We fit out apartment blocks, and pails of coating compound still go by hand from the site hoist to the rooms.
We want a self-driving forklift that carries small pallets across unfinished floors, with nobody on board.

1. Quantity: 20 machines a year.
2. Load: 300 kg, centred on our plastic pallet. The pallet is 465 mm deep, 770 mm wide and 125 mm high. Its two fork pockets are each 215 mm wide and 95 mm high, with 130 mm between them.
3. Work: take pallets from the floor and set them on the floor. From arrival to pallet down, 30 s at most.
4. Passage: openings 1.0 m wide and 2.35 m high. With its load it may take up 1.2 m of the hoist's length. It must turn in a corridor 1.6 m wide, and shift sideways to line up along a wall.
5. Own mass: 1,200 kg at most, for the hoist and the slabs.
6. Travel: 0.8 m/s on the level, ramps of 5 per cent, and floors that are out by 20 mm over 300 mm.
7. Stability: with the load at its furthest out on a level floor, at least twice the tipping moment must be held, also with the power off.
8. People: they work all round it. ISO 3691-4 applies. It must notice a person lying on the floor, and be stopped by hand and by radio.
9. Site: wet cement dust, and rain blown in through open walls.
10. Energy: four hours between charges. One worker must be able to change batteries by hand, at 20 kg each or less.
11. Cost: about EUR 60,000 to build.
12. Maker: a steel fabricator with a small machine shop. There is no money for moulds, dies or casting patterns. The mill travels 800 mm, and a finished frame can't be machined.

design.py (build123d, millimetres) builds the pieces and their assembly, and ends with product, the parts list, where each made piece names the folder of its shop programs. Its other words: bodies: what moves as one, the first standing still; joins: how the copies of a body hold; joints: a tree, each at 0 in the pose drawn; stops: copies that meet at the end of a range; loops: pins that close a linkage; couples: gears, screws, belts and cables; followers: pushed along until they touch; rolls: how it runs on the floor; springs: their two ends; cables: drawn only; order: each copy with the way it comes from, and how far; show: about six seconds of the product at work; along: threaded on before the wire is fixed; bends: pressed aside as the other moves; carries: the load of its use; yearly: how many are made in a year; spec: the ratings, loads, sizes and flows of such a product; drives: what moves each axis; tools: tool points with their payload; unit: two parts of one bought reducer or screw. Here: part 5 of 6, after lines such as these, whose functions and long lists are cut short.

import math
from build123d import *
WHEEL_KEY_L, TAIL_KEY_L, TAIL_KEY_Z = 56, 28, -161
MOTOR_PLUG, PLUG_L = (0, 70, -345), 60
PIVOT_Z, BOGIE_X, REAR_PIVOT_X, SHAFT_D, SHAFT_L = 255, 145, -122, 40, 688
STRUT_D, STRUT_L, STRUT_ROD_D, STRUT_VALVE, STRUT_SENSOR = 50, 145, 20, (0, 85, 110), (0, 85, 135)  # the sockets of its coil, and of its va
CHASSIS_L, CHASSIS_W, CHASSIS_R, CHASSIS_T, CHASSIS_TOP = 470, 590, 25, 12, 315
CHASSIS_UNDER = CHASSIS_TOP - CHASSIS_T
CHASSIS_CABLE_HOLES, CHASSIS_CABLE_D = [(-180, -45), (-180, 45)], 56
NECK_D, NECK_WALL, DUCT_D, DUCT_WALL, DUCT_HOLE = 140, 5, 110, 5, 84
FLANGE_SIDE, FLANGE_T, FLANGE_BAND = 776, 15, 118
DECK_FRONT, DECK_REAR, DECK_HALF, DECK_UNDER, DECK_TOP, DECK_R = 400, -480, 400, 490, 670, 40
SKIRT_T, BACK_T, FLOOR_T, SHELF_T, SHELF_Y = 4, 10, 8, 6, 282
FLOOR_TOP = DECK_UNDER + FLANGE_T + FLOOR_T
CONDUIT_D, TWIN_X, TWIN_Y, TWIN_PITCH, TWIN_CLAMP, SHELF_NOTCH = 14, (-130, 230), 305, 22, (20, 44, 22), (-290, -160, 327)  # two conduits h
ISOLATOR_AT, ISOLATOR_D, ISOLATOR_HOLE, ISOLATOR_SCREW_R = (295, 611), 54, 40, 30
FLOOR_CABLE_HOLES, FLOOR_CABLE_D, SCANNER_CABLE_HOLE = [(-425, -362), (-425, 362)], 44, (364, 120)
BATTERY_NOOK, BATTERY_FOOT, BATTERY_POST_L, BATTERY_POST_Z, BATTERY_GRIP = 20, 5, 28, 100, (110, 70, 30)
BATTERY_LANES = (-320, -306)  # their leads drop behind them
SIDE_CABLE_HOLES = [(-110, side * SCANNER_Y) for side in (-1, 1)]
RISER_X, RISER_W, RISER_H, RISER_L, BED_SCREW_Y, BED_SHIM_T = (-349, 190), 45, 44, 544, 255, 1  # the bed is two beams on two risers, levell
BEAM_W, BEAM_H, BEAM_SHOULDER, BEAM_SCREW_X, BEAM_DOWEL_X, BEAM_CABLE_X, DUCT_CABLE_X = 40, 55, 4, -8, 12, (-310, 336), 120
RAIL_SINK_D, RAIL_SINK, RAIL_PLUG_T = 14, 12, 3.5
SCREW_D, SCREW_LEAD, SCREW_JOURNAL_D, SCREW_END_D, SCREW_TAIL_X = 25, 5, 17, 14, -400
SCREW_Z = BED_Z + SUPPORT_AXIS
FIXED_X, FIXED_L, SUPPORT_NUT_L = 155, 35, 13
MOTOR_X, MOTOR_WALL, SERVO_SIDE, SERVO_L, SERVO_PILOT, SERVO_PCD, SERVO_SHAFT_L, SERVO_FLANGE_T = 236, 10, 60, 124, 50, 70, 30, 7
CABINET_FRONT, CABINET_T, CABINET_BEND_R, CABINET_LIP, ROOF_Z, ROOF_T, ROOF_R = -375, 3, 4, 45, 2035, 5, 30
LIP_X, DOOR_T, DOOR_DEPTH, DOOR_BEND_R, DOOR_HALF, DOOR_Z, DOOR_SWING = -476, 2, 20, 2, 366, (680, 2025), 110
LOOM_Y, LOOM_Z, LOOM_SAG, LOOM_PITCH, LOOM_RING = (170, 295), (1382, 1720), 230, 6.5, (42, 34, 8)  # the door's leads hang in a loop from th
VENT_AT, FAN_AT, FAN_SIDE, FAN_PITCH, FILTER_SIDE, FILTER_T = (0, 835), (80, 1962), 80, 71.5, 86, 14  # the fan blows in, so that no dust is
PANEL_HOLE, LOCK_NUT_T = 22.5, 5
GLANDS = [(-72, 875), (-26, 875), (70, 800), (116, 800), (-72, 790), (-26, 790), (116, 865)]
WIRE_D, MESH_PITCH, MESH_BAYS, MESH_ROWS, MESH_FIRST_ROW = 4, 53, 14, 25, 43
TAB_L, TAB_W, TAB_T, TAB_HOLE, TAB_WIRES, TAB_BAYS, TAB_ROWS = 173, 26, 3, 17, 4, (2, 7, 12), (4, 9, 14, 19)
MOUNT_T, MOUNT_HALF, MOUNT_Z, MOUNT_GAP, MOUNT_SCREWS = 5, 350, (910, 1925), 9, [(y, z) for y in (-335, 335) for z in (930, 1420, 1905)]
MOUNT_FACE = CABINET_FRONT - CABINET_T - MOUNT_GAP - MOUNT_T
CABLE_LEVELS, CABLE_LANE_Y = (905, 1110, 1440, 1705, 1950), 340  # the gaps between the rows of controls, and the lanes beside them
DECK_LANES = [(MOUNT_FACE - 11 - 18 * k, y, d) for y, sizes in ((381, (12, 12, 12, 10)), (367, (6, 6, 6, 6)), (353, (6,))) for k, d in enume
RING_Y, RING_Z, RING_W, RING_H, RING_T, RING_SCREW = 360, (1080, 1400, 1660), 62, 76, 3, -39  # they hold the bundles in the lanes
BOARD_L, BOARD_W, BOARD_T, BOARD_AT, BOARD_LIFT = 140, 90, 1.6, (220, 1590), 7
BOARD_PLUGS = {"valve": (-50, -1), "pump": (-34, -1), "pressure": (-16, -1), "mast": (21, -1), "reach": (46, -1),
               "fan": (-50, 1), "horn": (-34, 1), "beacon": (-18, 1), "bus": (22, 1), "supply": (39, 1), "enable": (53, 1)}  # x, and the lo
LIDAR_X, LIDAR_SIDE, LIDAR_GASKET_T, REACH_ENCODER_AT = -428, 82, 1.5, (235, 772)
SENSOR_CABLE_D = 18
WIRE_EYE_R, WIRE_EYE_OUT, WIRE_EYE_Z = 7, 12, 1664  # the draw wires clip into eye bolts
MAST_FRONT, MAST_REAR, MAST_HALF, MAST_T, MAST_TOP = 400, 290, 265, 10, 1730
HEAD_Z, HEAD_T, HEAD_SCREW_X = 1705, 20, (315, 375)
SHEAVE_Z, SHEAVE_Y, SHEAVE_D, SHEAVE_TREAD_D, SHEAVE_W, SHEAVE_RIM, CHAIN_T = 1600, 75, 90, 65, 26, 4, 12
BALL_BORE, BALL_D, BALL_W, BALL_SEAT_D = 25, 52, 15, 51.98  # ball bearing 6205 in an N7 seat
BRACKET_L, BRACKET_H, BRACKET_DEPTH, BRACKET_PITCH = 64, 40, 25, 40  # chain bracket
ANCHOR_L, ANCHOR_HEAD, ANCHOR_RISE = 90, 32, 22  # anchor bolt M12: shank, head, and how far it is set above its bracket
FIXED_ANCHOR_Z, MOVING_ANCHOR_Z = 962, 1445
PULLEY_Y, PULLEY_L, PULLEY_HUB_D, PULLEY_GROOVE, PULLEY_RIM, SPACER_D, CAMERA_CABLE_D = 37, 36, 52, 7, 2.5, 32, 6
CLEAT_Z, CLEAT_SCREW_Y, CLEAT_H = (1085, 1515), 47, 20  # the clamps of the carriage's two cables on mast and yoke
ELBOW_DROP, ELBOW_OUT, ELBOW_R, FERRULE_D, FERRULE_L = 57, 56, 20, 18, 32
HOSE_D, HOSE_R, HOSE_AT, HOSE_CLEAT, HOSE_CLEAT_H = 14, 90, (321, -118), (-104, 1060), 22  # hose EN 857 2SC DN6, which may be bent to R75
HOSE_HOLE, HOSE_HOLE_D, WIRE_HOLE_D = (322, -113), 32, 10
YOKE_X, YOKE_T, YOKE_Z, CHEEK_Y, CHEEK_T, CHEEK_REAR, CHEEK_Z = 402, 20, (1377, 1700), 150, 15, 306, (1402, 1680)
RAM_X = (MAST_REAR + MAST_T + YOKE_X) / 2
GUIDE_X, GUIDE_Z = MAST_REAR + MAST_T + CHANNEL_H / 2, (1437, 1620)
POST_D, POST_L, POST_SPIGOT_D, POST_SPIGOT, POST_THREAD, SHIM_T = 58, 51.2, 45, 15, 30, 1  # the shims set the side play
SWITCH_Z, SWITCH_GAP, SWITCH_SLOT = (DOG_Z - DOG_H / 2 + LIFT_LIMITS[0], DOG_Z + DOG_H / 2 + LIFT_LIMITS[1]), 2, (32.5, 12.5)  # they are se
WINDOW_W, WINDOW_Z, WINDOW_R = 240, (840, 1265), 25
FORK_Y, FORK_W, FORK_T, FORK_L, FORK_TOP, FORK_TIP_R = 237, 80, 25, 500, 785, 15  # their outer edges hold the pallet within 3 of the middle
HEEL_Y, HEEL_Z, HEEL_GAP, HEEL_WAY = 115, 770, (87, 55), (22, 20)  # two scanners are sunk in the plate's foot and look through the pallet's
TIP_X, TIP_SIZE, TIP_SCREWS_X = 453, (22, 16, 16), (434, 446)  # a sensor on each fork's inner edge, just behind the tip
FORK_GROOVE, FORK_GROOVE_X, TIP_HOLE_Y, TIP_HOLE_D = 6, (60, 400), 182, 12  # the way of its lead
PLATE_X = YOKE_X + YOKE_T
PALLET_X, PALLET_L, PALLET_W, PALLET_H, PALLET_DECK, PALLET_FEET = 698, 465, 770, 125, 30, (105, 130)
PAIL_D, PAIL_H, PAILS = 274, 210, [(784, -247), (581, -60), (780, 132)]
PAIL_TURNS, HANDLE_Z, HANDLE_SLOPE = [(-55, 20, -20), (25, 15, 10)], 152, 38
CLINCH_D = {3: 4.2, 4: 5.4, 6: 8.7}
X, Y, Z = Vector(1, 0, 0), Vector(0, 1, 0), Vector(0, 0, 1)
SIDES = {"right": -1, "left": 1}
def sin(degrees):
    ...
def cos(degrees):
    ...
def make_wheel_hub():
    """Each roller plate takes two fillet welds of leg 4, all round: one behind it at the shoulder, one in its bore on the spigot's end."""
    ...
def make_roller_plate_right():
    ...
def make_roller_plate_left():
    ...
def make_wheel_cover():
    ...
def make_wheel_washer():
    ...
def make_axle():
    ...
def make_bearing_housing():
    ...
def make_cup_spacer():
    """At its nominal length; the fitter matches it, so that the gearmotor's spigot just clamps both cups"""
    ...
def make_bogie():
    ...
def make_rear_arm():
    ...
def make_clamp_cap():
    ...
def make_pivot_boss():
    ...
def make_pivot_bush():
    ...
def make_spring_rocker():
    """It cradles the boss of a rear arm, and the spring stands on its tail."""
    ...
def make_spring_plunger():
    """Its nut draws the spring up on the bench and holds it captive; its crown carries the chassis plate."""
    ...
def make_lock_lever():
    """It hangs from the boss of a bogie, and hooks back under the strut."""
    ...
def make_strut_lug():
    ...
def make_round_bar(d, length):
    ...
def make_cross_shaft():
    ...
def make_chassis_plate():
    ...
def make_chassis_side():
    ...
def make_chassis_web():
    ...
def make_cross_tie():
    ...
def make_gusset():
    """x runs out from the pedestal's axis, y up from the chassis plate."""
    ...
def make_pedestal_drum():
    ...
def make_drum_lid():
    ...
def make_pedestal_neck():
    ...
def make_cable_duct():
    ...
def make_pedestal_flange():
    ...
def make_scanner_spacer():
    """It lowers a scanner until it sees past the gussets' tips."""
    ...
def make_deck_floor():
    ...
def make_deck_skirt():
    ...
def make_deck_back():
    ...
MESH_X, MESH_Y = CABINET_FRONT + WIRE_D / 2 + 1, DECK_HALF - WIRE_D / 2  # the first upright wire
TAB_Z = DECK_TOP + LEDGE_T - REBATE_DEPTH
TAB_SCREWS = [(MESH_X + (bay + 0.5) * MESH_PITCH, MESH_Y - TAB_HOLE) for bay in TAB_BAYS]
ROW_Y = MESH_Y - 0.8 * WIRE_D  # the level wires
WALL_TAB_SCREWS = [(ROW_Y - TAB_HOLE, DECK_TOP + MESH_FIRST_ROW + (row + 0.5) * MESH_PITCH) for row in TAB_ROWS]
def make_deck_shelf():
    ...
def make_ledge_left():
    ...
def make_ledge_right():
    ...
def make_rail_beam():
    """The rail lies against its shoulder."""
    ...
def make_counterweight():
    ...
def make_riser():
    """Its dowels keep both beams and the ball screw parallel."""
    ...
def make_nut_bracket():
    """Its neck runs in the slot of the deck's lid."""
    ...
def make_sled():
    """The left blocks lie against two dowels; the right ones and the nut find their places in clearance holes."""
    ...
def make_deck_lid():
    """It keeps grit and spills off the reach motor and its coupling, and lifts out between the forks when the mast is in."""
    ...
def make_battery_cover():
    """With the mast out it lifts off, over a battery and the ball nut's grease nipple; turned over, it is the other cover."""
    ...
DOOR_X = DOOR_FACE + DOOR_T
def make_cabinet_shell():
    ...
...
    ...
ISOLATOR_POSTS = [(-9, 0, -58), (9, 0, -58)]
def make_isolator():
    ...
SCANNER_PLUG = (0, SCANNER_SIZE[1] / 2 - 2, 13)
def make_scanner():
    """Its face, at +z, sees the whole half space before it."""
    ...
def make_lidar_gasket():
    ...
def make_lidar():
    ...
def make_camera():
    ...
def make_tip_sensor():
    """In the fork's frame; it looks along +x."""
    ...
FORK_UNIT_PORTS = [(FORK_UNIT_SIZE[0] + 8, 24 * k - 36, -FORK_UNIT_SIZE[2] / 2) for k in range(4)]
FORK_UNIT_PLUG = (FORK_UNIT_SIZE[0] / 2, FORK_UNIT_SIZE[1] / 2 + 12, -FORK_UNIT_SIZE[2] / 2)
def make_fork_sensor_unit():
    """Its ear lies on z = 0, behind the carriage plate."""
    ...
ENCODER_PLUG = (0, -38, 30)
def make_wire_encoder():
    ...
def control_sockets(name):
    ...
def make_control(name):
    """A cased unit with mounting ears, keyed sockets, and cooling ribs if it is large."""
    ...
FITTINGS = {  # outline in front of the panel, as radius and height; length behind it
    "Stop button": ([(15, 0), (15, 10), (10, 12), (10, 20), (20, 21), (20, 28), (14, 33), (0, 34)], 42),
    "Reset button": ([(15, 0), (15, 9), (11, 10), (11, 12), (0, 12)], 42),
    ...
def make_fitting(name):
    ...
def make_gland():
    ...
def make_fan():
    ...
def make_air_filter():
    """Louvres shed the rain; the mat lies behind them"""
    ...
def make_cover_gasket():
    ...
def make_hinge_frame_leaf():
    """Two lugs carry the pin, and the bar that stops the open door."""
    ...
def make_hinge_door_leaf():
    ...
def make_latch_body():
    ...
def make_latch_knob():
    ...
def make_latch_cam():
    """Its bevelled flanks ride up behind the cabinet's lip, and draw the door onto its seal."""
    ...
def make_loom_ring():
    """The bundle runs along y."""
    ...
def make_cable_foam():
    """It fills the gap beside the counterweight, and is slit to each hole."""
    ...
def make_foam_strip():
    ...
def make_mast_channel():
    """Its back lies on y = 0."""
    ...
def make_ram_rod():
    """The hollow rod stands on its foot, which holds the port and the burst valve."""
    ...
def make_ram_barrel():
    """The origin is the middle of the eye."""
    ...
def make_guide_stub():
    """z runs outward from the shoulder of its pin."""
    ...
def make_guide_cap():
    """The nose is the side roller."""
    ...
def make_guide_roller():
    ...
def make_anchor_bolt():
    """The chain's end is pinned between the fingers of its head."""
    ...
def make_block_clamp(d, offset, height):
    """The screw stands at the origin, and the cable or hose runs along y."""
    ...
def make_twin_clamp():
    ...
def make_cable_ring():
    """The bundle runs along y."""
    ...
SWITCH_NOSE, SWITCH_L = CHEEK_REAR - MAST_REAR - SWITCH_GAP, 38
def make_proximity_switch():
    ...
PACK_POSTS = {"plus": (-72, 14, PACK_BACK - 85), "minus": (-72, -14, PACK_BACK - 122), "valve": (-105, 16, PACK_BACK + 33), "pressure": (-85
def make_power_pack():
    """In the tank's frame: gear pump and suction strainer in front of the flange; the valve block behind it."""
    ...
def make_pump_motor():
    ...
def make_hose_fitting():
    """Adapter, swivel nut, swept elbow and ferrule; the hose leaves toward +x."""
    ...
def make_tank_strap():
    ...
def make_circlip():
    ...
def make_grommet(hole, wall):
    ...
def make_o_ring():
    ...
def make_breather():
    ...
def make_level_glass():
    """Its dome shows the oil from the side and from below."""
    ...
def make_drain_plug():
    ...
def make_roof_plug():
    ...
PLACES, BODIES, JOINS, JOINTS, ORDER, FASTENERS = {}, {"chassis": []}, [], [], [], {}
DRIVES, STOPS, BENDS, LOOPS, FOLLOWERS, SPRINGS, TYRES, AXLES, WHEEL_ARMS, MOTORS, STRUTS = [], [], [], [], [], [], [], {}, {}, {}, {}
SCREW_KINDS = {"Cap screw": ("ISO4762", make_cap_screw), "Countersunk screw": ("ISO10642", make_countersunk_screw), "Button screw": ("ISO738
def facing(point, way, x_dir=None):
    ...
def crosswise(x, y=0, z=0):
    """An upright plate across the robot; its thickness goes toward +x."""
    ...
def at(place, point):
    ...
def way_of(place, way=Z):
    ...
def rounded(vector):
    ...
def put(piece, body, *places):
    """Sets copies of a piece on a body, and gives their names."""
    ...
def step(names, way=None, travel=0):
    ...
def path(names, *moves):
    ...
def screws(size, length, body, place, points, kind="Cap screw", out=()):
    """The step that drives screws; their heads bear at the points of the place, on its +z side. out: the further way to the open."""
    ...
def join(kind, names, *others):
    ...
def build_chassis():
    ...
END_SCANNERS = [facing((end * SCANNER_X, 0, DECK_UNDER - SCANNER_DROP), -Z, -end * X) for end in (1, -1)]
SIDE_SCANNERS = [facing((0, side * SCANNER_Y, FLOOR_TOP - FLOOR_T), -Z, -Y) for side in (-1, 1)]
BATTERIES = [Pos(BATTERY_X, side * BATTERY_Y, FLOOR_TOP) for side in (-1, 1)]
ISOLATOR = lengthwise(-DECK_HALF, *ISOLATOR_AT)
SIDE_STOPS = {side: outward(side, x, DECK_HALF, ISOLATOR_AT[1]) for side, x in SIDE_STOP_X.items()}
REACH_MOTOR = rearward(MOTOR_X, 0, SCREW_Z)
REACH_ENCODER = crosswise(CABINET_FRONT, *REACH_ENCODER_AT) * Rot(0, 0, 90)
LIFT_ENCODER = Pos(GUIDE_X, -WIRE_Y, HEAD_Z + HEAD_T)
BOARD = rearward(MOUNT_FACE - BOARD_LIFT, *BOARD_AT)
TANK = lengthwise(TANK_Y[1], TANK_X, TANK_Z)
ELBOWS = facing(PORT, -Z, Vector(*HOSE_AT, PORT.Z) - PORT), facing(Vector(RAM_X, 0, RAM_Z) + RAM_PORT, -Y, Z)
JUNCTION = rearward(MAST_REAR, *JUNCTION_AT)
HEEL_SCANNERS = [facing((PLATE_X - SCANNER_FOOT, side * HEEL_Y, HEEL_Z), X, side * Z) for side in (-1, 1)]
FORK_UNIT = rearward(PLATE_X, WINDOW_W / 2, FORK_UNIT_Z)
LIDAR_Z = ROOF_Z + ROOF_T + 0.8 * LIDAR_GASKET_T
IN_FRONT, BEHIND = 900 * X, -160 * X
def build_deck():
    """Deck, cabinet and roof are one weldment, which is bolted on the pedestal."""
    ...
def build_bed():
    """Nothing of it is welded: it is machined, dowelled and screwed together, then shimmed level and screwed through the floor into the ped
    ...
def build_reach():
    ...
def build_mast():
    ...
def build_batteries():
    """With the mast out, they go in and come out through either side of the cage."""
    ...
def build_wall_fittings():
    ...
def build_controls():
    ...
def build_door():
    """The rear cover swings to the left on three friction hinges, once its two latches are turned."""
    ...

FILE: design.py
def build_guard():
    """Each side is screwed to deck, roof and cabinet. Its front edge is free, so the side scanners stop the reach while anyone is near enough to lean on it."""
    for word, side in SIDES.items():
        turn = Rot(0, 0, 90 - 90 * side)
        mesh = put("Guard mesh", "chassis", Pos(MESH_X + (side > 0) * MESH_BAYS * MESH_PITCH, side * MESH_Y, DECK_TOP) * Rot(0, 0, 90 + 90 * side))
        tabs = put("Mesh tab", "chassis", *[Pos(x, side * MESH_Y, z) * turn for z in (TAB_Z, ROOF_Z - TAB_T) for x, _ in TAB_SCREWS])
        tabs += put("Mesh tab", "chassis", *[facing((CABINET_FRONT, side * ROW_Y, z), X, -side * Z) for _, z in WALL_TAB_SCREWS])
        join("weld", tabs, *mesh)
        ORDER.extend([{"group": f"{word} guard", "steps": [step(mesh), step(tabs, -side * Y, 20)]}, path([f"@{word} guard"], 120 * X, side * 40 * Y),
                      screws(5, 16, "chassis", Pos(0, 0, TAB_Z + TAB_T), [(x, side * y) for x, y in TAB_SCREWS], "Button screw", [IN_FRONT]),
                      screws(5, 8, "chassis", facing((0, 0, ROOF_Z - TAB_T), -Z, X), [(x, -side * y) for x, y in TAB_SCREWS], out=[IN_FRONT]),
                      screws(5, 8, "chassis", crosswise(CABINET_FRONT + TAB_T), [(side * y, z) for y, z in WALL_TAB_SCREWS], out=[IN_FRONT])])


def build_load():
    pallet = put("Pallet", "carriage", Pos(PALLET_X, 0, FORK_TOP))
    join("rests", pallet, "Fork-1", "Fork-2")
    ORDER.append(step(pallet, X, 500))
    below = pallet * len(PAILS)
    for tier, turns in enumerate(PAIL_TURNS):
        places = [Pos(x, y, FORK_TOP + PALLET_DECK + tier * PAIL_H) * Rot(0, 0, turn) for (x, y), turn in zip(PAILS, turns)]
        pails = put("Pail", "carriage", *places)
        JOINS.extend([pail, under, "rests"] for pail, under in zip(pails, below))
        ORDER.append(step(pails + put("Pail handle", "carriage", *places), X, 500))
        below = pails


for build in (build_chassis, build_deck, build_bed, build_reach, build_wall_fittings, build_mast, build_batteries, build_controls, build_door, build_guard, build_load):
    build()


# ---------------------------------------------------------------- cables


def bent(d, corners_, body="chassis"):
    """A fixed run of cable through its corners, each turned on four diameters where there is room."""
    points = [Vector(p) for p in corners_]
    stops = [(body, points[0], points[1] - points[0])]
    for k in range(1, len(points) - 1):
        before, after = points[k] - points[k - 1], points[k + 1] - points[k]
        room = [leg.length * (0.95 if end else 0.48) for leg, end in ((before, k == 1), (after, k == len(points) - 2))]
        reach = min(max(4 * d * math.tan(math.radians(before.get_angle(after)) / 2), d), *room)
        stops += [(body, points[k] - before.normalized() * reach, before), (body, points[k] + after.normalized() * reach, after)]
    return stops + [(body, points[-1], points[-1] - points[-2])]


def hanging(*stops):
    """A free loop through (body, point) pairs."""
    points = [Vector(p) for _, p in stops]
    return [(body, points[k], (points[k + 1] - points[k]).normalized() + (points[k] - points[k - 1]).normalized()) for k, (body, _) in enumerate(stops) if 0 < k < len(stops) - 1]


def cable(d, *runs, finish="black rubber"):
    """Joins fixed runs and free loops; a free loop is given as its (body, point) pairs between two runs."""
    stops = []
    for k, run in enumerate(runs):
        stops += hanging(runs[k - 1][-1][:2], *run, runs[k + 1][0][:2]) if len(run[0]) == 2 else run
    return {"d": d, "finish": finish, "through": [[body, [round(v, 1) for v in point], rounded(Vector(way).normalized())] for body, point, way in stops]}


def end(body, point, way):
    return [(body, Vector(point), Vector(way))]


def to_level(point, up):
    """From a socket in the cabinet to the next gap above or below it."""
    levels = [z for z in CABLE_LEVELS if (z > point.Z) == bool(up)]
    return [point, Vector(point.X, point.Y, min(levels) if up else max(levels))]


def socket(name, up, k=0, copy=0):
    return to_level(at(PLACES[name][copy], control_sockets(name)[up][k]), up)


def plug(name):
    x, edge = BOARD_PLUGS[name]
    return to_level(at(BOARD, (x, edge * BOARD_W / 2, BOARD_T + 2)), edge > 0)


LANES, FREE_HOLES = {-1: 0, 1: 0}, {-1: list(DECK_LANES), 1: list(DECK_LANES)}


def lane(side):
    """The next free place in the bundle that runs up one side of the cabinet."""
    row, k = divmod(LANES[side], 7)
    LANES[side] += 1
    return MOUNT_FACE - 11 - 9 * k, side * (CABLE_LANE_Y + 8 * row)


def between(a, b):
    """The corners of a way along the gaps in the cabinet, and up one side if the gaps differ."""
    if abs(a[-1].Z - b[-1].Z) < 20:
        return [*a, *b[::-1]]
    x, y = lane(1 if a[-1].Y + b[-1].Y > 0 else -1)
    return [*a, (x, y, a[-1].Z), (x, y, b[-1].Z), *b[::-1]]


def link(d, a, b, **look):
    """A cable between two sockets in the cabinet."""
    if abs(a[-1].Z - b[-1].Z) < 20 and (a[-1] - a[-2]).dot(b[-1] - b[-2]) < 0 and abs(a[0].Y - b[0].Y) < 10 * d:
        return cable(d, end("chassis", a[0], a[1] - a[0]), end("chassis", b[0], b[0] - b[1]), **look)
    return cable(d, bent(d, between(a, b)), **look)


LOOM_PLACES = [(row * LOOM_PITCH, k * LOOM_PITCH) for row in (-1, 0, 1) for k in range(-2, 3)]


def fitting(name, copy=0):
    """From the plug of a fitting on the door, up or down to the height at which its lead crosses the door."""
    tail = at(PLACES[name][copy], (0, 0, 4 - FITTINGS[name][1]))
    level = CABLE_LEVELS[2] if tail.Z < LOOM_Z[1] else FAN_AT[1] - FAN_SIDE
    return [tail + math.copysign(9, level - tail.Z) * Z, Vector(tail.X, tail.Y, level)]


def door_lead(d, a, b, **look):
    """Along the door and down through its rings, round a loop of 500 whose ends are 300 apart when it is open, and up through a ring on the mounting plate to a keyed socket."""
    (out, across), (_, height, foot) = LOOM_PLACES.pop(0), LOOM_RING
    leaves = Vector(DOOR_X + (foot + height - RING_T) / 2 + out, LOOM_Y[0] - across, LOOM_Z[0] - 15)
    arrives = Vector(MOUNT_FACE - RING_H + 14 + out, LOOM_Y[1] + across, leaves.Z)
    return cable(d, bent(d, [*a, (leaves.X, leaves.Y, a[-1].Z), leaves], "door"), end("chassis", (leaves + arrives) / 2 - (LOOM_SAG + across) * Z, Y),
                 bent(d, between([arrives, Vector(arrives.X, arrives.Y, CABLE_LEVELS[2])], b)), **look)


def descent(d, a, side, z):
    """From a socket down one side of the cabinet, through a hole of its size in the foam, into the deck."""
    x, y, _ = hole = next(hole for hole in FREE_HOLES[side] if hole[2] == d)
    FREE_HOLES[side].remove(hole)
    return [*a, (x, side * y, a[-1].Z), (x, side * y, z)]


def into_deck(d, a, side, z, x=BEAM_CABLE_X[0]):
    """The descent, and on forward until it can pass under the rail beam."""
    run = descent(d, a, side, z)
    return [*run, (x, *run[-1][1:])]


def down_duct(d, a, side, shift, x, y):
    """Along the deck, round the front of a battery, and down the pedestal's duct."""
    across, high = DUCT_CABLE_X + shift, FLOOR_TOP + 34
    return [*into_deck(d, a, side, high, across), (across, side * 150, high), (across, side * y, high - 16), (x, side * y, high - 16), (x, side * y, CHASSIS_UNDER - 14)]


def gland(k):
    """The way through a gland, from inside the cabinet."""
    y, z = GLANDS[k]
    return [Vector(LIP_X + 35, y, z), Vector(CABINET_FRONT + 32, y, z)]


def to_gland(a, k):
    """From a socket along the lowest gap, over the counterweight, and out."""
    inside, outside = gland(k)
    if a[-1].Z > CABLE_LEVELS[0]:
        x, y = lane(1 if a[-1].Y + inside.Y > 0 else -1)
        a = [*a, (x, y, a[-1].Z), (x, y, CABLE_LEVELS[0])]
    return [*a, (inside.X - 15, inside.Y, CABLE_LEVELS[0]), inside - 15 * X, outside]


def wheel_cable(name, drive, k):
    """Motor, brake and encoder cores in one sheath; the last length before the plug hangs free, for the arm's swing."""
    place, d = MOTORS[name], 12
    side, x = math.copysign(1, place.position.Y), place.position.X
    start, arm, tip = socket("Servo drive", 0, k, drive), WHEEL_ARMS[name], at(place, MOTOR_PLUG)
    plug_ = bent(d, [tip + PLUG_L * way_of(place, Y), tip], arm)
    if x > 0:
        return cable(d, bent(d, [*down_duct(d, start, side, 8, 0, 22), (70, side * 22, CHASSIS_UNDER - 14)]), [("chassis", (BOGIE_X, side * 22, 290)), (arm, (x - 45, side * 28, 288))], plug_)
    shift = 8 if x < 0 else -8
    (hole_x, hole_y), entry = FLOOR_CABLE_HOLES[side > 0], CHASSIS_CABLE_HOLES[side > 0]
    run = [*descent(d, start, side, DECK_TOP - 30), (hole_x - shift, hole_y, FLOOR_TOP + 50), (hole_x - shift, hole_y, DECK_UNDER - 20 - shift), (-345, side * 275, 405 - shift),
           (entry[0] - shift, entry[1] + side * 60, 400), (entry[0] - shift, entry[1], 360), (entry[0] - shift, entry[1], CHASSIS_UNDER - 5)]
    loop = [("chassis", (-215, side * 44, 268)), (arm, (x + 25, side * 36, 272))] if x < 0 else [("chassis", (-182, side * 60, 215)), (arm, (-178, side * 42, 140))]
    return cable(d, bent(d, run), loop, plug_)


def strut_cable(a, side, k):
    """To a strut's coil, or to its valve switch and stroke sensor."""
    body, tip, x, y = f"{'left' if side > 0 else 'right'} bogie strut", at(STRUTS[side], (STRUT_VALVE, STRUT_SENSOR)[k]), 80 + 10 * k, 4 + 7 * k
    return cable(6, bent(6, [*down_duct(6, a, side, 24 - 10 * k, 24, y), (x - 10, side * y, CHASSIS_UNDER - 14), (x, side * 60, 260)]), [("chassis", (x + 4, side * 85, tip.Z + 25))], end(body, tip, side * Y))


def side_scanner_cable(a, side):
    (x, y), tip = SIDE_CABLE_HOLES[side > 0], at(SIDE_SCANNERS[side > 0], SCANNER_PLUG)
    return cable(6, bent(6, [*into_deck(6, a, side, FLOOR_TOP + 40), (x, y, FLOOR_TOP + 40), (x, y, tip.Z), tip]))


def from_battery(k, post, track, z):
    """Down from a battery's plug."""
    start = at(BATTERIES[k], BATTERY_POSTS[post])
    return [(BATTERY_LANES[track], start.Y, start.Z - 9), (BATTERY_LANES[track], start.Y, z)]


def battery_link(post, track, **look):
    a, b = (from_battery(k, post, track, FLOOR_TOP + 6) for k in range(2))
    return cable(10, bent(10, [*a, *b[::-1]]), **look)


def safety(up, k):
    return socket("Safety controller", up, k)


def arch(d, a, k, *onward):
    """From a gland up to the mast's head, in a stiff conduit; as the mast is drawn in, it bows out sideways, not toward the wall"""
    foot, *crown = ARCHES[k]
    return cable(d, bent(d / 2, to_gland(a, k)), end("chassis", *foot), *[end("mast", *stop) for stop in crown], *onward)


def post(name):
    return end("mast", at(TANK, PACK_POSTS[name]), X)


def shelf_end(side):
    return Vector(TWIN_X[1] + 40, TWIN_Y + side * TWIN_PITCH / 2, DECK_TOP - SHELF_T - TWIN_CLAMP[2] / 2)


def shelf_conduit(a, k, side):
    """From a gland along the cabinet's wall, down through the left shelf's notch behind the pallet's way, and forward under the shelf."""
    (_, y, held), across = shelf_end(side), CABINET_FRONT + 32 - 8 * side
    return cable(CONDUIT_D, bent(0.75 * CONDUIT_D, [*to_gland(a, k)[:-1], (across + 50, *GLANDS[k]), (across, 80, 712), (across, y, 712), (SHELF_NOTCH[1] - 70, y, held), shelf_end(side)]))


CHAIN_R, ANCHOR_TOP = (SHEAVE_TREAD_D + CHAIN_T) / 2, BRACKET_H + ANCHOR_RISE + ANCHOR_HEAD


def over_sheave(y):
    return [("ram", Vector(RAM_X - CHAIN_R * cos(a), y, SHEAVE_Z + CHAIN_R * sin(a)), Vector(sin(a), 0, cos(a))) for a in (0, 45, 90, 135, 180)]


def lift_chain(side):
    """A leaf chain BL423, 22 kN, as two cords that meet on top of the sheave"""
    y, r, wrap = side * SHEAVE_Y, CHAIN_R, over_sheave(side * SHEAVE_Y)
    return [cable(CHAIN_T, end("mast", (RAM_X - r, y, FIXED_ANCHOR_Z + ANCHOR_TOP), Z), wrap[:3], finish="blackened steel"),
            cable(CHAIN_T, wrap[2:], end("carriage", (RAM_X + r, y, MOVING_ANCHOR_Z + ANCHOR_TOP), -Z), finish="blackened steel")]


def mast_socket(k, up=1):
    return at(JUNCTION, control_sockets("Junction box")[up][k])


def pressure_hose():
    """Level under the tank, in one sweep down through the mast's head, and along its back to the ram's foot."""
    (top, foot), (x, y), back = (at(place, (ELBOW_OUT, 0, ELBOW_DROP)) for place in ELBOWS), HOSE_AT, MAST_REAR + MAST_T + BRACKET_DEPTH / 2
    return cable(HOSE_D, bent(HOSE_R / 4, [top, (x, y, top.Z), (x, y, 1400), (back, y, HOSE_CLEAT[1] + 60), (back, y, HOSE_CLEAT[1] - 100), foot + 50 * Z, foot], "mast"))


def to_carriage(side, start, finish):
    """Down behind the mast, in at its lower window, over a pulley on the ram, and down behind the carriage plate."""
    y, behind, beside = side * PULLEY_Y, MAST_REAR - 8, side * (WINDOW_W / 2 + 15)
    return [bent(CAMERA_CABLE_D, [*start, (behind, side * 120, 850), (behind, y, 850), (behind, y, 900), (RAM_X - CHAIN_R, y, 945), (RAM_X - CHAIN_R, y, CLEAT_Z[0] + 10)], "mast"), over_sheave(y),
            bent(CAMERA_CABLE_D, [(RAM_X + CHAIN_R, y, CLEAT_Z[1] + 10), (RAM_X + CHAIN_R, y, 1490), (BEHIND_PLATE, y, 1450), (BEHIND_PLATE, y, 1350), (BEHIND_PLATE, beside, 1290),
                                  (BEHIND_PLATE, beside, 1150), *finish], "carriage")]


def fork_lead(start, k):
    """From a sensor, behind the carriage plate and up into its window, to a port of the fork sensor unit."""
    port, y = at(FORK_UNIT, FORK_UNIT_PORTS[k]), 68 - 6 * k
    return cable(4, bent(4, [*start, (BEHIND_PLATE, y, start[-1][2]), (BEHIND_PLATE, y, WINDOW_Z[0] + 20), (port.X, y, port.Z), port], "carriage"))


def heel_lead(side):
    tip, y = at(HEEL_SCANNERS[side > 0], SCANNER_PLUG), side * (HEEL_WAY[0] + 5)
    return fork_lead([tip, tip - side * 10 * Y, (BEHIND_PLATE, y + side * 10, HEEL_Z), (BEHIND_PLATE, y - side * 15, HEEL_Z), (BEHIND_PLATE, y - side * 15, 823 - 3 * side)], 2 - (side > 0))


def tip_lead(side):
    """It is bedded in sealant in the fork's groove."""
    edge, z, (start, finish), level = FORK_Y - FORK_W / 2, FORK_TOP - FORK_T / 2, (PLATE_X + x for x in FORK_GROOVE_X), 823 - 9 * side
    out, sunk = side * (edge - TIP_SIZE[1] + 5), side * (edge + FORK_GROOVE / 2)
    return fork_lead([(PLATE_X + TIP_X, out, z), (finish + 15, out, z), (finish - 20, sunk, z), (start + 25, sunk, z), (start - 20, side * TIP_HOLE_Y, z), (BEHIND_PLATE, side * TIP_HOLE_Y, z),
                      (BEHIND_PLATE, side * TIP_HOLE_Y, level)], 3 * (side < 0))


RED = {"finish": "red rubber"}
ARCHES = [[((-280, -85, 930), (0.25, -0.1, 1)), ((120, -85, 1890), (1, 0.5, 0.1)), ((165, 170, 1916), (0.1, 1, 0))],  # points and headings, for the first four glands
          [((-274, -40, 925), (0.25, -0.1, 1)), ((120, -45, 1880), (1, 0.5, 0.1)), ((148, 205, 1888), (0.1, 1, 0))],
          [((-262, 72, 855), (0.45, 0, 1)), ((175, 118, 1915), (1, 0.1, 0.3))],
          [((-256, 118, 845), (0.45, 0, 1)), ((190, 124, 1868), (1, 0, 0.3))]]
DECK_LANE_Z, BEHIND_PLATE = FLOOR_TOP + 30, PLATE_X - 5
ISOLATOR_ENDS = [at(ISOLATOR, p) for p in ISOLATOR_POSTS]
FRONT_SCANNER, REAR_SCANNER = (at(place, SCANNER_PLUG) for place in END_SCANNERS)
SIDE_STOP_TAIL, FRONT_BEACON_TAIL = (at(PLACES[name][0], (0, 0, -FITTINGS[name][1])) for name in ("Stop button", "Beacon"))
RIGHT_STOP_TAIL = at(SIDE_STOPS[-1], (0, 0, -FITTINGS["Stop button"][1]))
REACH_PLUG, LIFT_PLUG, DRAW_PLUG, FORK_PLUG = at(REACH_MOTOR, SERVO_PLUG), at(LIFT_ENCODER, ENCODER_PLUG), at(REACH_ENCODER, ENCODER_PLUG), at(FORK_UNIT, FORK_UNIT_PLUG)

# Supply rails
#   48 V, isolated from the frame: two 51.2 V 30 Ah batteries in parallel, each with its own fuse; isolator; fuse box with 125 A (drives), 10 A (converter) and 32 A (charging).
#   48 V switched: through contactors 1 and 2 in series to the distribution block. The precharge unit has its own relay and fuse, and bridges contactor 2 for one second at a start.
#   Feeds four servo drives (70 A peak each, fused; 95 A in all, set in the drives) and, through contactor 3, the pump motor (40 A, fused).
#   Charging: through contactor 4, whose coil the charger's pilot feeds, so the open socket is dead. A second pilot loop tells the safety controller, which then bars all travel.
#   24 V, 15 A: converter. Feeds the computer (2 A), the safety controller with scanners, stop receiver, strut valves and coils (5 A), the board (2 A), and each drive's logic and brakes (1 A).
#   5 V, 0.5 A: regulator on the board, for its microcontroller and CAN transceiver.
# Loads and inputs
#   Wheel motors, with their brakes and encoders: drive 1 (right rear, right middle), drive 2 (right front), drive 3 (left front, reach motor), drive 4 (left middle, left rear); one hybrid cable each.
#   Pump motor: contactor 3, whose coil is a board output; two conduits. Pressure sensor: board input; the pump stops above 330 kg.
#   Lowering valve: pulsed board output. Its current sets the lowering speed at any load; with the pump running, it bleeds off oil for a slow lift.
#   Lift encoder and both proximity switches: junction box, then one cable to the safety controller. Reach encoder: safety controller. Both are passed on to the board.
#   Fan, horn, both beacons: board outputs.
#   Struts: safety controller; one cable to each coil, and one from each valve switch and stroke sensor. Each valve must report both open and shut in every cycle.
#   Four stop buttons (two at the rear, and one on each side, these two in series), stop receiver, reset button and four scanners: safety controller, with a two-channel cable to each drive.
#   A stop shuts the strut valves and the board's feed to the valve and pump coils, and ramps the drives down at 0.8 m/s2; then their torque goes off, the brakes close, and contactors 1 and 2 drop.
#   Four scanners look down and outward from under the deck's edges, and see a person who lies on the floor. Their fields also stop the reach and the lift.
#   Two heel scanners and two tip sensors: fork sensor unit, one cable over the left pulley to the junction box, and on to the safety controller. They watch the floor under and ahead of the pallet
#   at every height, and stop the lowering and the travel. Their fields shorten with the lift encoder, and with the way driven into a pallet; the last 120 of lowering go at 20 mm/s, with horn and beacons.
#   Brake release key: safety controller, which opens the wheel brakes with the torque off, for towing; a flat battery is fed through the charging socket.
#   Lidar (for finding the way only), pallet camera, inertial unit, Wi-Fi antenna and both battery monitors: computer. The CAN bus runs from the computer to the board and through the four drives.
CABLES = [
    *lift_chain(-1),
    *lift_chain(1),
    pressure_hose(),
    battery_link("plus", 1, **RED),
    battery_link("minus", 0),
    cable(10, bent(10, [*from_battery(0, "plus", 0, DECK_LANE_Z), (BATTERY_LANES[0], -295, DECK_LANE_Z), (200, -295, ISOLATOR_AT[1] - 20), (ISOLATOR_ENDS[1].X, -295, ISOLATOR_AT[1]), ISOLATOR_ENDS[1]]), **RED),
    cable(10, bent(10, [*descent(10, socket("Fuse box", 0), -1, ISOLATOR_AT[1]), (150, -310, ISOLATOR_AT[1] + 14), (ISOLATOR_ENDS[0].X, -305, ISOLATOR_AT[1] + 14), ISOLATOR_ENDS[0]]), **RED),
    cable(10, bent(10, [*into_deck(10, socket("Distribution block", 0, 0), 1, DECK_LANE_Z, BATTERY_LANES[1]), *from_battery(1, "minus", 1, DECK_LANE_Z)[::-1]])),
    *[cable(6, bent(6, [*into_deck(6, socket("Computer", 1, 4 * (1 - k)), side, DECK_LANE_Z - 10, BATTERY_LANES[k]), *from_battery(k, "bus", k, DECK_LANE_Z - 10)[::-1]])) for k, side in enumerate((-1, 1))],
    link(10, socket("Fuse box", 1, 0), socket("Contactor", 1, 1, 0), **RED),
    link(10, socket("Contactor", 1, 0, 0), socket("Contactor", 1, 1, 1), **RED),
    link(10, socket("Contactor", 1, 0, 1), socket("Distribution block", 1, 5), **RED),
    link(10, socket("Distribution block", 1, 4), socket("Contactor", 1, 1, 2), **RED),
    *[link(10, socket("Distribution block", 1, 3 - k), socket("Servo drive", 0, 1, k)) for k in range(4)],
    link(4, socket("Contactor", 1, 1, 1), socket("Precharge unit", 1, 1), **RED),
    link(4, socket("Precharge unit", 1, 0), socket("Distribution block", 1, 5), **RED),
    link(4, safety(0, 6), socket("Precharge unit", 0)),
    link(4, socket("Fuse box", 1, 1), socket("Converter", 0, 5), **RED),
    link(4, socket("Distribution block", 0, 3), socket("Converter", 0, 4)),
    door_lead(6, fitting("Charging socket"), socket("Contactor", 1, 1, 3), **RED),
    link(6, socket("Contactor", 1, 0, 3), socket("Fuse box", 1, 2), **RED),
    door_lead(6, fitting("Charging socket"), socket("Distribution block", 0, 2)),
    door_lead(4, fitting("Charging socket"), socket("Contactor", 0, 1, 3)),
    door_lead(4, fitting("Charging socket"), safety(0, 7)),
    link(6, socket("Converter", 1, 2), socket("Computer", 0, 4)),
    link(6, socket("Converter", 1, 1), safety(1, 11)),
    link(6, socket("Converter", 1, 0), plug("supply")),
    *[link(5, socket("Converter", 0, 3 - k), socket("Servo drive", 1, 2, k)) for k in range(4)],
    *[link(6, safety(0, port), socket("Servo drive", 1, 1, k)) for k, port in enumerate((13, 8, 5, 1))],
    *[link(6, safety(0, 10 - k), socket("Contactor", 0, 0, k)) for k in range(2)],
    door_lead(5, fitting("Stop button", 2), safety(0, 0)),
    door_lead(5, fitting("Stop button", 3), safety(0, 14)),
    cable(6, bent(6, [*into_deck(6, safety(0, 2), 1, SIDE_STOP_TAIL.Z, 150), (220, 332, SIDE_STOP_TAIL.Z), SIDE_STOP_TAIL - 26 * Y, SIDE_STOP_TAIL])),
    cable(5, bent(5, [SIDE_STOP_TAIL - 6 * Z, SIDE_STOP_TAIL - 26 * Y - 6 * Z, (250, 320, FLOOR_TOP + 10), (250, -320, FLOOR_TOP + 10), RIGHT_STOP_TAIL + 26 * Y, RIGHT_STOP_TAIL])),  # under the bed to the right button
    link(5, safety(1, 6), socket("Stop receiver", 0)),
    door_lead(4, fitting("Antenna", 0), socket("Stop receiver", 1)),
    door_lead(5, fitting("Reset button"), safety(0, 12)),
    door_lead(5, fitting("Brake release"), safety(0, 11)),
    strut_cable(safety(1, 9), -1, 0),
    strut_cable(safety(0, 3), 1, 0),
    strut_cable(safety(1, 13), -1, 1),
    strut_cable(safety(1, 12), 1, 1),
    link(6, safety(1, 7), socket("Computer", 0, 2)),
    link(4, safety(1, 0), plug("enable")),
    link(5, safety(1, 1), plug("reach")),
    link(5, safety(1, 2), plug("mast")),
    link(6, socket("Computer", 0, 3), socket("Servo drive", 1, 3, 0)),
    *[link(6, socket("Servo drive", 1, 0, k), socket("Servo drive", 1, 3, k + 1)) for k in range(3)],
    link(6, socket("Computer", 0, 1), plug("bus")),
    link(5, socket("Computer", 0, 0), socket("Inertial unit", 0)),
    door_lead(4, fitting("Antenna", 1), socket("Computer", 1, 3)),
    link(6, socket("Computer", 1, 1), [Vector(LIDAR_X, 0, LIDAR_Z - 16), Vector(LIDAR_X, 0, CABLE_LEVELS[4])]),
    link(4, plug("pump"), socket("Contactor", 0, 0, 2)),
    door_lead(4, fitting("Horn"), plug("horn")),
    link(4, plug("beacon"), [FRONT_BEACON_TAIL, FRONT_BEACON_TAIL - 30 * X, Vector(FRONT_BEACON_TAIL.X - 30, FRONT_BEACON_TAIL.Y, CABLE_LEVELS[3])]),
    door_lead(4, fitting("Beacon", 1), plug("beacon")),
    door_lead(4, [Vector(DOOR_X + 18, -FAN_AT[0], FAN_AT[1] - drop) for drop in (FAN_SIDE / 2, FAN_SIDE)], plug("fan")),
    *[wheel_cable(name, drive, k) for name, drive, k in (("rear right wheel", 0, 2), ("middle right wheel", 0, 0), ("front right wheel", 1, 2),
                                                         ("front left wheel", 2, 2), ("middle left wheel", 3, 2), ("rear left wheel", 3, 0))],
    shelf_conduit(socket("Servo drive", 0, 0, 2), 5, -1),
    shelf_conduit(safety(1, 5), 4, 1),
    cable(10, bent(10, [shelf_end(-1), (BEAM_CABLE_X[1], shelf_end(-1).Y, shelf_end(-1).Z), (BEAM_CABLE_X[1], 275, DECK_LANE_Z), (BEAM_CABLE_X[1], 160, DECK_LANE_Z), (REACH_PLUG.X, 90, SCREW_Z), REACH_PLUG])),
    cable(6, bent(6, [shelf_end(1), (SCANNER_CABLE_HOLE[0], shelf_end(1).Y, shelf_end(1).Z), (SCANNER_CABLE_HOLE[0], 290, DECK_LANE_Z), (*SCANNER_CABLE_HOLE, DECK_LANE_Z),
                      (*SCANNER_CABLE_HOLE, FRONT_SCANNER.Z), (FRONT_SCANNER.X, 85, FRONT_SCANNER.Z), FRONT_SCANNER])),
    cable(6, bent(6, [*descent(6, safety(1, 8), -1, DECK_TOP - 30), (FLOOR_CABLE_HOLES[0][0], -348, FLOOR_TOP + 50), (FLOOR_CABLE_HOLES[0][0], -348, DECK_UNDER - 10), (-370, -180, REAR_SCANNER.Z),
                      (REAR_SCANNER.X, -100, REAR_SCANNER.Z), REAR_SCANNER])),
    side_scanner_cable(safety(1, 10), -1),
    side_scanner_cable(safety(0, 4), 1),
    arch(16, socket("Contactor", 1, 0, 2), 0, post("plus")),
    arch(16, socket("Distribution block", 0, 1), 1, post("minus")),
    arch(16, plug("valve"), 2, post("valve")),
    arch(16, plug("pressure"), 3, post("pressure")),
    arch(6, safety(1, 3), 3, bent(6, [(215, 135, 1862), (245, 190, 1835), (270, 225, 1740), (270, mast_socket(0).Y, 1300), mast_socket(0)], "mast")),  # these two share the last two conduits

    arch(CAMERA_CABLE_D, socket("Computer", 1, 2), 2,
         *to_carriage(-1, [(195, 135, 1915), (205, 175, 1880), (235, 175, 1760), (250, 100, 1690), (MAST_REAR - 8, -170, 1640), (MAST_REAR - 8, -170, 850)],
                      [(BEHIND_PLATE, -135, WINDOW_Z[0] + 15), (BEHIND_PLATE, -45, WINDOW_Z[0] + 15), (PLATE_X, -35, WINDOW_Z[0] + 15)])),
    cable(CAMERA_CABLE_D, *to_carriage(1, [mast_socket(0, 0), (mast_socket(0, 0).X, mast_socket(0, 0).Y, 850)], [(BEHIND_PLATE, FORK_PLUG.Y, 1100), FORK_PLUG + 40 * Z, FORK_PLUG])),
    *[lead(side) for lead in (heel_lead, tip_lead) for side in (-1, 1)],
    cable(6, bent(6, [LIFT_PLUG, LIFT_PLUG - 25 * Y, (255, -240, LIFT_PLUG.Z), (262, -250, 1640)], "mast"), [("mast", p) for p in ((290, -273, 1580), (345, -274, 1475), (290, -273, 1367), (268, -200, 1300))],
          bent(6, [(266, 60, 1200), (mast_socket(3).X, mast_socket(3).Y, 1160), mast_socket(3)], "mast")),
    *[cable(5, bent(5, [(MAST_REAR - SWITCH_L, SWITCH_Y, z), (CHEEK_REAR - 80, SWITCH_Y, z), (CHEEK_REAR - 80, y, 1125), (mast_socket(k + 1).X, mast_socket(k + 1).Y, 1125), mast_socket(k + 1)], "mast"))
      for k, (z, y) in enumerate(zip(SWITCH_Z, (252, 180)))],
    cable(5, bent(5, [*to_gland(safety(1, 4), 6)[:-1], (CABINET_FRONT + 55, *GLANDS[6]), (CABINET_FRONT + 55, 335, GLANDS[6][1]), (DRAW_PLUG.X, 335, 820), (DRAW_PLUG.X, 335, DRAW_PLUG.Z), DRAW_PLUG])),
    cable(1, end("mast", (GUIDE_X, -WIRE_Y, HEAD_Z + HEAD_T), -Z), end("carriage", (GUIDE_X, -WIRE_Y, WIRE_EYE_Z + WIRE_EYE_R), -Z), finish="steel"),  # draw wires
    cable(1, end("chassis", (CABINET_FRONT + 56, *REACH_ENCODER_AT), X), end("mast", (MAST_REAR - WIRE_EYE_OUT - WIRE_EYE_R, *REACH_ENCODER_AT), X), finish="steel"),
]


def parents_first(joints, body="chassis"):
    return [found for joint in joints if joint["on"] == body for found in (joint, *parents_first(joints, joint["moves"]))]


def copies(name, piece):
    return [place * piece for place in PLACES[name]]


def screw_copies(name):
    kind, size, length = FASTENERS[name]
    return copies(name, SCREW_KINDS[kind][1](size, length))


if __name__ == "__main__":
    assembly = Compound(children=[
        *copies("Chassis plate", make_chassis_plate()),  # Chassis plate
        *copies("Rear arm", make_rear_arm()),  # Rear arm
        *copies("Pivot boss", make_pivot_boss()),  # Pivot boss
        *copies("Spring rocker", make_spring_rocker()),  # Spring rocker
        *copies("Grease nipple", make_grease_nipple()),  # Grease nipple
        *copies("Pivot bush", make_pivot_bush()),  # Pivot bush
        *copies("Axle", make_axle()),  # Axle
        *copies("Bearing cone", make_bearing_cone()),  # Bearing cone
        *copies("Bearing cup", make_bearing_cup()),  # Bearing cup
        *copies("Cup spacer", make_cup_spacer()),  # Cup spacer
        *copies("Axle nut", make_axle_nut()),  # Axle nut
        *copies("Tail key", make_key(TAIL_KEY_L)),  # Tail key
        *copies("Bearing housing", make_bearing_housing()),  # Bearing housing
        *copies("Shaft seal", make_shaft_seal()),  # Shaft seal
        *copies("Gearmotor", make_gearmotor()),  # Gearmotor
        *copies("Gearmotor output", make_gearmotor_output()),  # Gearmotor output
        *copies("Clamp cap", make_clamp_cap()),  # Clamp cap
        *copies("Spring plunger", make_spring_plunger()),  # Spring plunger
        *copies("Plunger nut", make_nut(16, 24, 14.8, 4.8)),  # Plunger nut
        *copies("Lock lever", make_lock_lever()),  # Lock lever
        *copies("Strut lug", make_strut_lug()),  # Strut lug
        *copies("Strut barrel", make_strut_barrel()),  # Strut barrel
        *copies("Strut rod", make_strut_rod()),  # Strut rod
        *copies("Strut pin", make_strut_pin()),  # Strut pin
        *copies("Arm spring", make_arm_spring()),  # Arm spring
        *copies("Bogie", make_bogie()),  # Bogie
        *copies("Chassis web", make_chassis_web()),  # Chassis web
        *copies("Chassis side", make_chassis_side()),  # Chassis side
        *copies("Cross tie", make_cross_tie()),  # Cross tie
        *copies("Pedestal drum", make_pedestal_drum()),  # Pedestal drum
        *copies("Drum lid", make_drum_lid()),  # Drum lid
        *copies("Gusset", make_gusset()),  # Gusset
        *copies("Pedestal neck", make_pedestal_neck()),  # Pedestal neck
        *copies("Pedestal flange", make_pedestal_flange()),  # Pedestal flange
        *copies("Cross shaft", make_cross_shaft()),  # Cross shaft
        *copies("Shaft collar", make_shaft_collar()),  # Shaft collar
        *copies("Wheel cover", make_wheel_cover()),  # Wheel cover
        *copies("Wheel key", make_key(WHEEL_KEY_L)),  # Wheel key
        *copies("Wheel hub", make_wheel_hub()),  # Wheel hub
        *copies("Roller plate right", make_roller_plate_right()),  # Roller plate right
        *copies("Roller", make_roller()),  # Roller
        *copies("Roller sleeve", make_roller_sleeve()),  # Roller sleeve
        *copies("Roller nut", make_nut(8, 13, 6.8, 2.4)),  # Roller nut
        *copies("Wheel washer", make_wheel_washer()),  # Wheel washer
        *copies("Roller plate left", make_roller_plate_left()),  # Roller plate left
        *copies("Lower duct grommet", make_grommet(DUCT_HOLE, CHASSIS_T)),  # Lower duct grommet
        *copies("Cable duct", make_cable_duct()),  # Cable duct
        *copies("Chassis grommet", make_grommet(CHASSIS_CABLE_D, CHASSIS_T)),  # Chassis grommet
        *copies("Safety scanner", make_scanner()),  # Safety scanner
        *copies("Scanner spacer", make_scanner_spacer()),  # Scanner spacer
        *copies("Deck floor", make_deck_floor()),  # Deck floor
        *copies("Deck skirt", make_deck_skirt()),  # Deck skirt
        *copies("Deck back", make_deck_back()),  # Deck back
        *copies("Rail beam", make_rail_beam()),  # Rail beam
        *copies("Riser", make_riser()),  # Riser
        *copies("Beam dowel", make_dowel(8)),  # Beam dowel
        *copies("Dowel", make_dowel(6)),  # Dowel
        *copies("Bed shim", make_ring(12, 36, BED_SHIM_T)),  # Bed shim
        *copies("Deck shelf", make_deck_shelf()),  # Deck shelf
        *copies("Cabinet shell", make_cabinet_shell()),  # Cabinet shell
        *copies("Roof", make_roof()),  # Roof
        *copies("Sill", make_sill()),  # Sill
        *copies("Floor grommet", make_grommet(FLOOR_CABLE_D, FLOOR_T)),  # Floor grommet
        *copies("Scanner grommet", make_grommet(SENSOR_CABLE_D, FLANGE_T + FLOOR_T)),  # Scanner grommet
        *copies("Upper duct grommet", make_grommet(DUCT_HOLE, FLOOR_T)),  # Upper duct grommet
        *copies("Isolator", make_isolator()),  # Isolator
        *copies("Tow eye", make_eye_bolt(16, 27, 35, 31.5, 14, 31)),  # Tow eye
        *copies("Tow eye nut", make_nut(16, 24, 14.8)),  # Tow eye nut
        *copies("Ledge right", make_ledge_right()),  # Ledge right
        *copies("Ledge left", make_ledge_left()),  # Ledge left
        *copies("Twin clamp", make_twin_clamp()),  # Twin clamp
        *copies("Reach motor", make_reach_motor()),  # Reach motor
        *copies("Reach motor shaft", make_round_bar(SCREW_END_D, 40 + SERVO_SHAFT_L)),  # Reach motor shaft
        *copies("Coupling", make_coupling()),  # Coupling
        *copies("Ball screw", make_ball_screw()),  # Ball screw
        *copies("Ball nut", make_ball_nut()),  # Ball nut
        *copies("Nut bracket", make_nut_bracket()),  # Nut bracket
        *copies("Fixed support ring", make_ring(SCREW_JOURNAL_D, 26, FIXED_L)),  # Fixed support ring
        *copies("Fixed support", make_support()),  # Fixed support
        *copies("Support nut", make_nut(SCREW_JOURNAL_D, 22, SUPPORT_NUT_L)),  # Support nut
        *copies("Foam strip", make_foam_strip()),  # Foam strip
        *copies("Cable foam", make_cable_foam()),  # Cable foam
        *copies("Counterweight", make_counterweight()),  # Counterweight
        *copies("Weight nut", make_nut(16, 24, 14.8, 4.8)),  # Weight nut
        *copies("Battery", make_battery()),  # Battery
        *copies("Battery cover", make_battery_cover()),  # Battery cover
        *copies("Lid pillar", make_pillar()),  # Lid pillar
        *copies("Battery pillar", make_pillar(BATTERY_FOOT)),  # Battery pillar
        *copies("Cover lip", make_cover_lip()),  # Cover lip
        *copies("Deck lid", make_deck_lid()),  # Deck lid
        *copies("Slot seal", make_slot_seal()),  # Slot seal
        *copies("Rail block", make_rail_block()),  # Rail block
        *copies("Rail", make_rail()),  # Rail
        *copies("Rail plug", make_round_bar(RAIL_SINK_D, RAIL_PLUG_T)),  # Rail plug
        *copies("Sled", make_sled()),  # Sled
        *copies("Plate standoff", make_ring(6, CLINCH_D[6], CABINET_T + MOUNT_GAP)),  # Plate standoff
        *copies("Clinch nut", make_clinch_nut(6, 11, 4)),  # Clinch nut
        *copies("Cable gland", make_gland()),  # Cable gland
        *copies("Panel nut", make_nut(22, 27, LOCK_NUT_T)),  # Panel nut
        *copies("Wire encoder", make_wire_encoder()),  # Wire encoder
        *copies("Wire eye", make_eye_bolt(5, 8, 11, WIRE_EYE_R, 3, WIRE_EYE_OUT)),  # Wire eye
        *copies("Mast foot", make_mast_foot()),  # Mast foot
        *copies("Mast back", make_mast_back()),  # Mast back
        *copies("Mast web right", make_mast_web_right()),  # Mast web right
        *copies("Mast web left", make_mast_web_left()),  # Mast web left
        *copies("Mast channel", make_mast_channel()),  # Mast channel
        *copies("Chain bracket", make_chain_bracket()),  # Chain bracket
        *copies("Anchor bolt", make_anchor_bolt()),  # Anchor bolt
        *copies("Anchor nut", make_nut(12, 18, 10.8)),  # Anchor nut
        *copies("Anchor lock nut", make_nut(12, 18, 10.8, 3.6)),  # Anchor lock nut
        *copies("Cable clamp", make_block_clamp(CAMERA_CABLE_D, PULLEY_Y - CLEAT_SCREW_Y, CLEAT_H)),  # Cable clamp
        *copies("Hose clamp", make_block_clamp(HOSE_D, HOSE_AT[1] - HOSE_CLEAT[0], HOSE_CLEAT_H)),  # Hose clamp
        *copies("Sheave shaft", make_sheave_shaft()),  # Sheave shaft
        *copies("Ram rod", make_ram_rod()),  # Ram rod
        *copies("Ram barrel", make_ram_barrel()),  # Ram barrel
        *copies("Sheave spacer", make_sheave_spacer()),  # Sheave spacer
        *copies("Cable pulley", make_cable_pulley()),  # Cable pulley
        *copies("Sheave", make_sheave()),  # Sheave
        *copies("Sheave bearing inner", make_ring(BALL_BORE, 33.6, BALL_W)),  # Sheave bearing inner
        *copies("Sheave bearing outer", make_ring(33.66, BALL_D, BALL_W)),  # Sheave bearing outer
        *copies("Circlip", make_circlip()),  # Circlip
        *copies("Sheave washer", make_ring(10.5, 30, 2.5)),  # Sheave washer
        *copies("Yoke", make_yoke()),  # Yoke
        *copies("Cheek", make_cheek()),  # Cheek
        *copies("Guide post", make_guide_post()),  # Guide post
        *copies("Guide stub", make_guide_stub()),  # Guide stub
        *copies("Guide roller", make_guide_roller()),  # Guide roller
        *copies("Guide cap", make_guide_cap()),  # Guide cap
        *copies("Guide shim", make_ring(POST_SPIGOT_D + 0.1, 55, SHIM_T)),  # Guide shim
        *copies("Guide washer", make_ring(17.5, 56, 5)),  # Guide washer
        *copies("Tank ring", make_tank_ring()),  # Tank ring
        *copies("Tank shell", make_tank_shell()),  # Tank shell
        *copies("Tank end", make_tank_end()),  # Tank end
        *copies("Filler neck", make_filler_neck()),  # Filler neck
        *copies("Breather cap", make_breather()),  # Breather cap
        *copies("Level glass", make_level_glass()),  # Level glass
        *copies("Drain plug", make_drain_plug()),  # Drain plug
        *copies("Roof plug", make_roof_plug()),  # Roof plug
        *copies("Power pack", make_power_pack()),  # Power pack
        *copies("Pump motor", make_pump_motor()),  # Pump motor
        *copies("Tank seal", make_o_ring()),  # Tank seal
        *copies("Tank strap", make_tank_strap()),  # Tank strap
        *copies("Hose fitting", make_hose_fitting()),  # Hose fitting
        *copies("Mast head", make_mast_head()),  # Mast head
        *copies("Tank saddle", make_tank_saddle()),  # Tank saddle
        *copies("Pack stand", make_pack_stand()),  # Pack stand
        *copies("Hose grommet", make_grommet(HOSE_HOLE_D, HEAD_T)),  # Hose grommet
        *copies("Proximity switch", make_proximity_switch()),  # Proximity switch
        *copies("Switch nut", make_nut(12, 17, 4)),  # Switch nut
        *copies("Switch dog", make_switch_dog()),  # Switch dog
        *copies("Junction box", make_control("Junction box")),  # Junction box
        *copies("Carriage plate", make_carriage_plate()),  # Carriage plate
        *copies("Fork", make_fork()),  # Fork
        *copies("Pallet camera", make_camera()),  # Pallet camera
        *copies("Tip sensor", make_tip_sensor()),  # Tip sensor
        *copies("Fork sensor unit", make_fork_sensor_unit()),  # Fork sensor unit
        *copies("Carriage washer", make_ring(13, 24, 2.5)),  # Carriage washer
        *copies("Mounting plate", make_mounting_plate()),  # Mounting plate
        *copies("Board standoff", make_ring(3, CLINCH_D[3], MOUNT_T + BOARD_LIFT)),  # Board standoff
        *copies("Input and output board", make_io_board()),  # Input and output board
        *copies("Fuse box", make_control("Fuse box")),  # Fuse box
        *copies("Contactor", make_control("Contactor")),  # Contactor
        *copies("Precharge unit", make_control("Precharge unit")),  # Precharge unit
        *copies("Distribution block", make_control("Distribution block")),  # Distribution block
        *copies("Servo drive", make_control("Servo drive")),  # Servo drive
        *copies("Converter", make_control("Converter")),  # Converter
        *copies("Safety controller", make_control("Safety controller")),  # Safety controller
        *copies("Computer", make_control("Computer")),  # Computer
        *copies("Inertial unit", make_control("Inertial unit")),  # Inertial unit
        *copies("Stop receiver", make_control("Stop receiver")),  # Stop receiver
        *copies("Cable ring", make_cable_ring()),  # Cable ring
        *copies("Lidar", make_lidar()),  # Lidar
        *copies("Lidar gasket", make_lidar_gasket()),  # Lidar gasket
        *copies("Rear cover", make_rear_cover()),  # Rear cover
        *copies("Fan", make_fan()),  # Fan
        *copies("Cover gasket", make_cover_gasket()),  # Cover gasket
        *copies("Hinge frame leaf", make_hinge_frame_leaf()),  # Hinge frame leaf
        *copies("Hinge door leaf", make_hinge_door_leaf()),  # Hinge door leaf
        *copies("Latch body", make_latch_body()),  # Latch body
        *copies("Latch knob", make_latch_knob()),  # Latch knob
        *copies("Latch cam", make_latch_cam()),  # Latch cam
        *copies("Loom ring", make_loom_ring()),  # Loom ring
        *copies("Air filter", make_air_filter()),  # Air filter
        *copies("Filter nut", make_clinch_nut(4, 7.9, 2)),  # Filter nut
        *copies("Stop button", make_fitting("Stop button")),  # Stop button
        *copies("Reset button", make_fitting("Reset button")),  # Reset button
        *copies("Brake release", make_fitting("Brake release")),  # Brake release
        *copies("Beacon", make_fitting("Beacon")),  # Beacon
        *copies("Horn", make_fitting("Horn")),  # Horn
        *copies("Antenna", make_fitting("Antenna")),  # Antenna
        *copies("Charging socket", make_fitting("Charging socket")),  # Charging socket
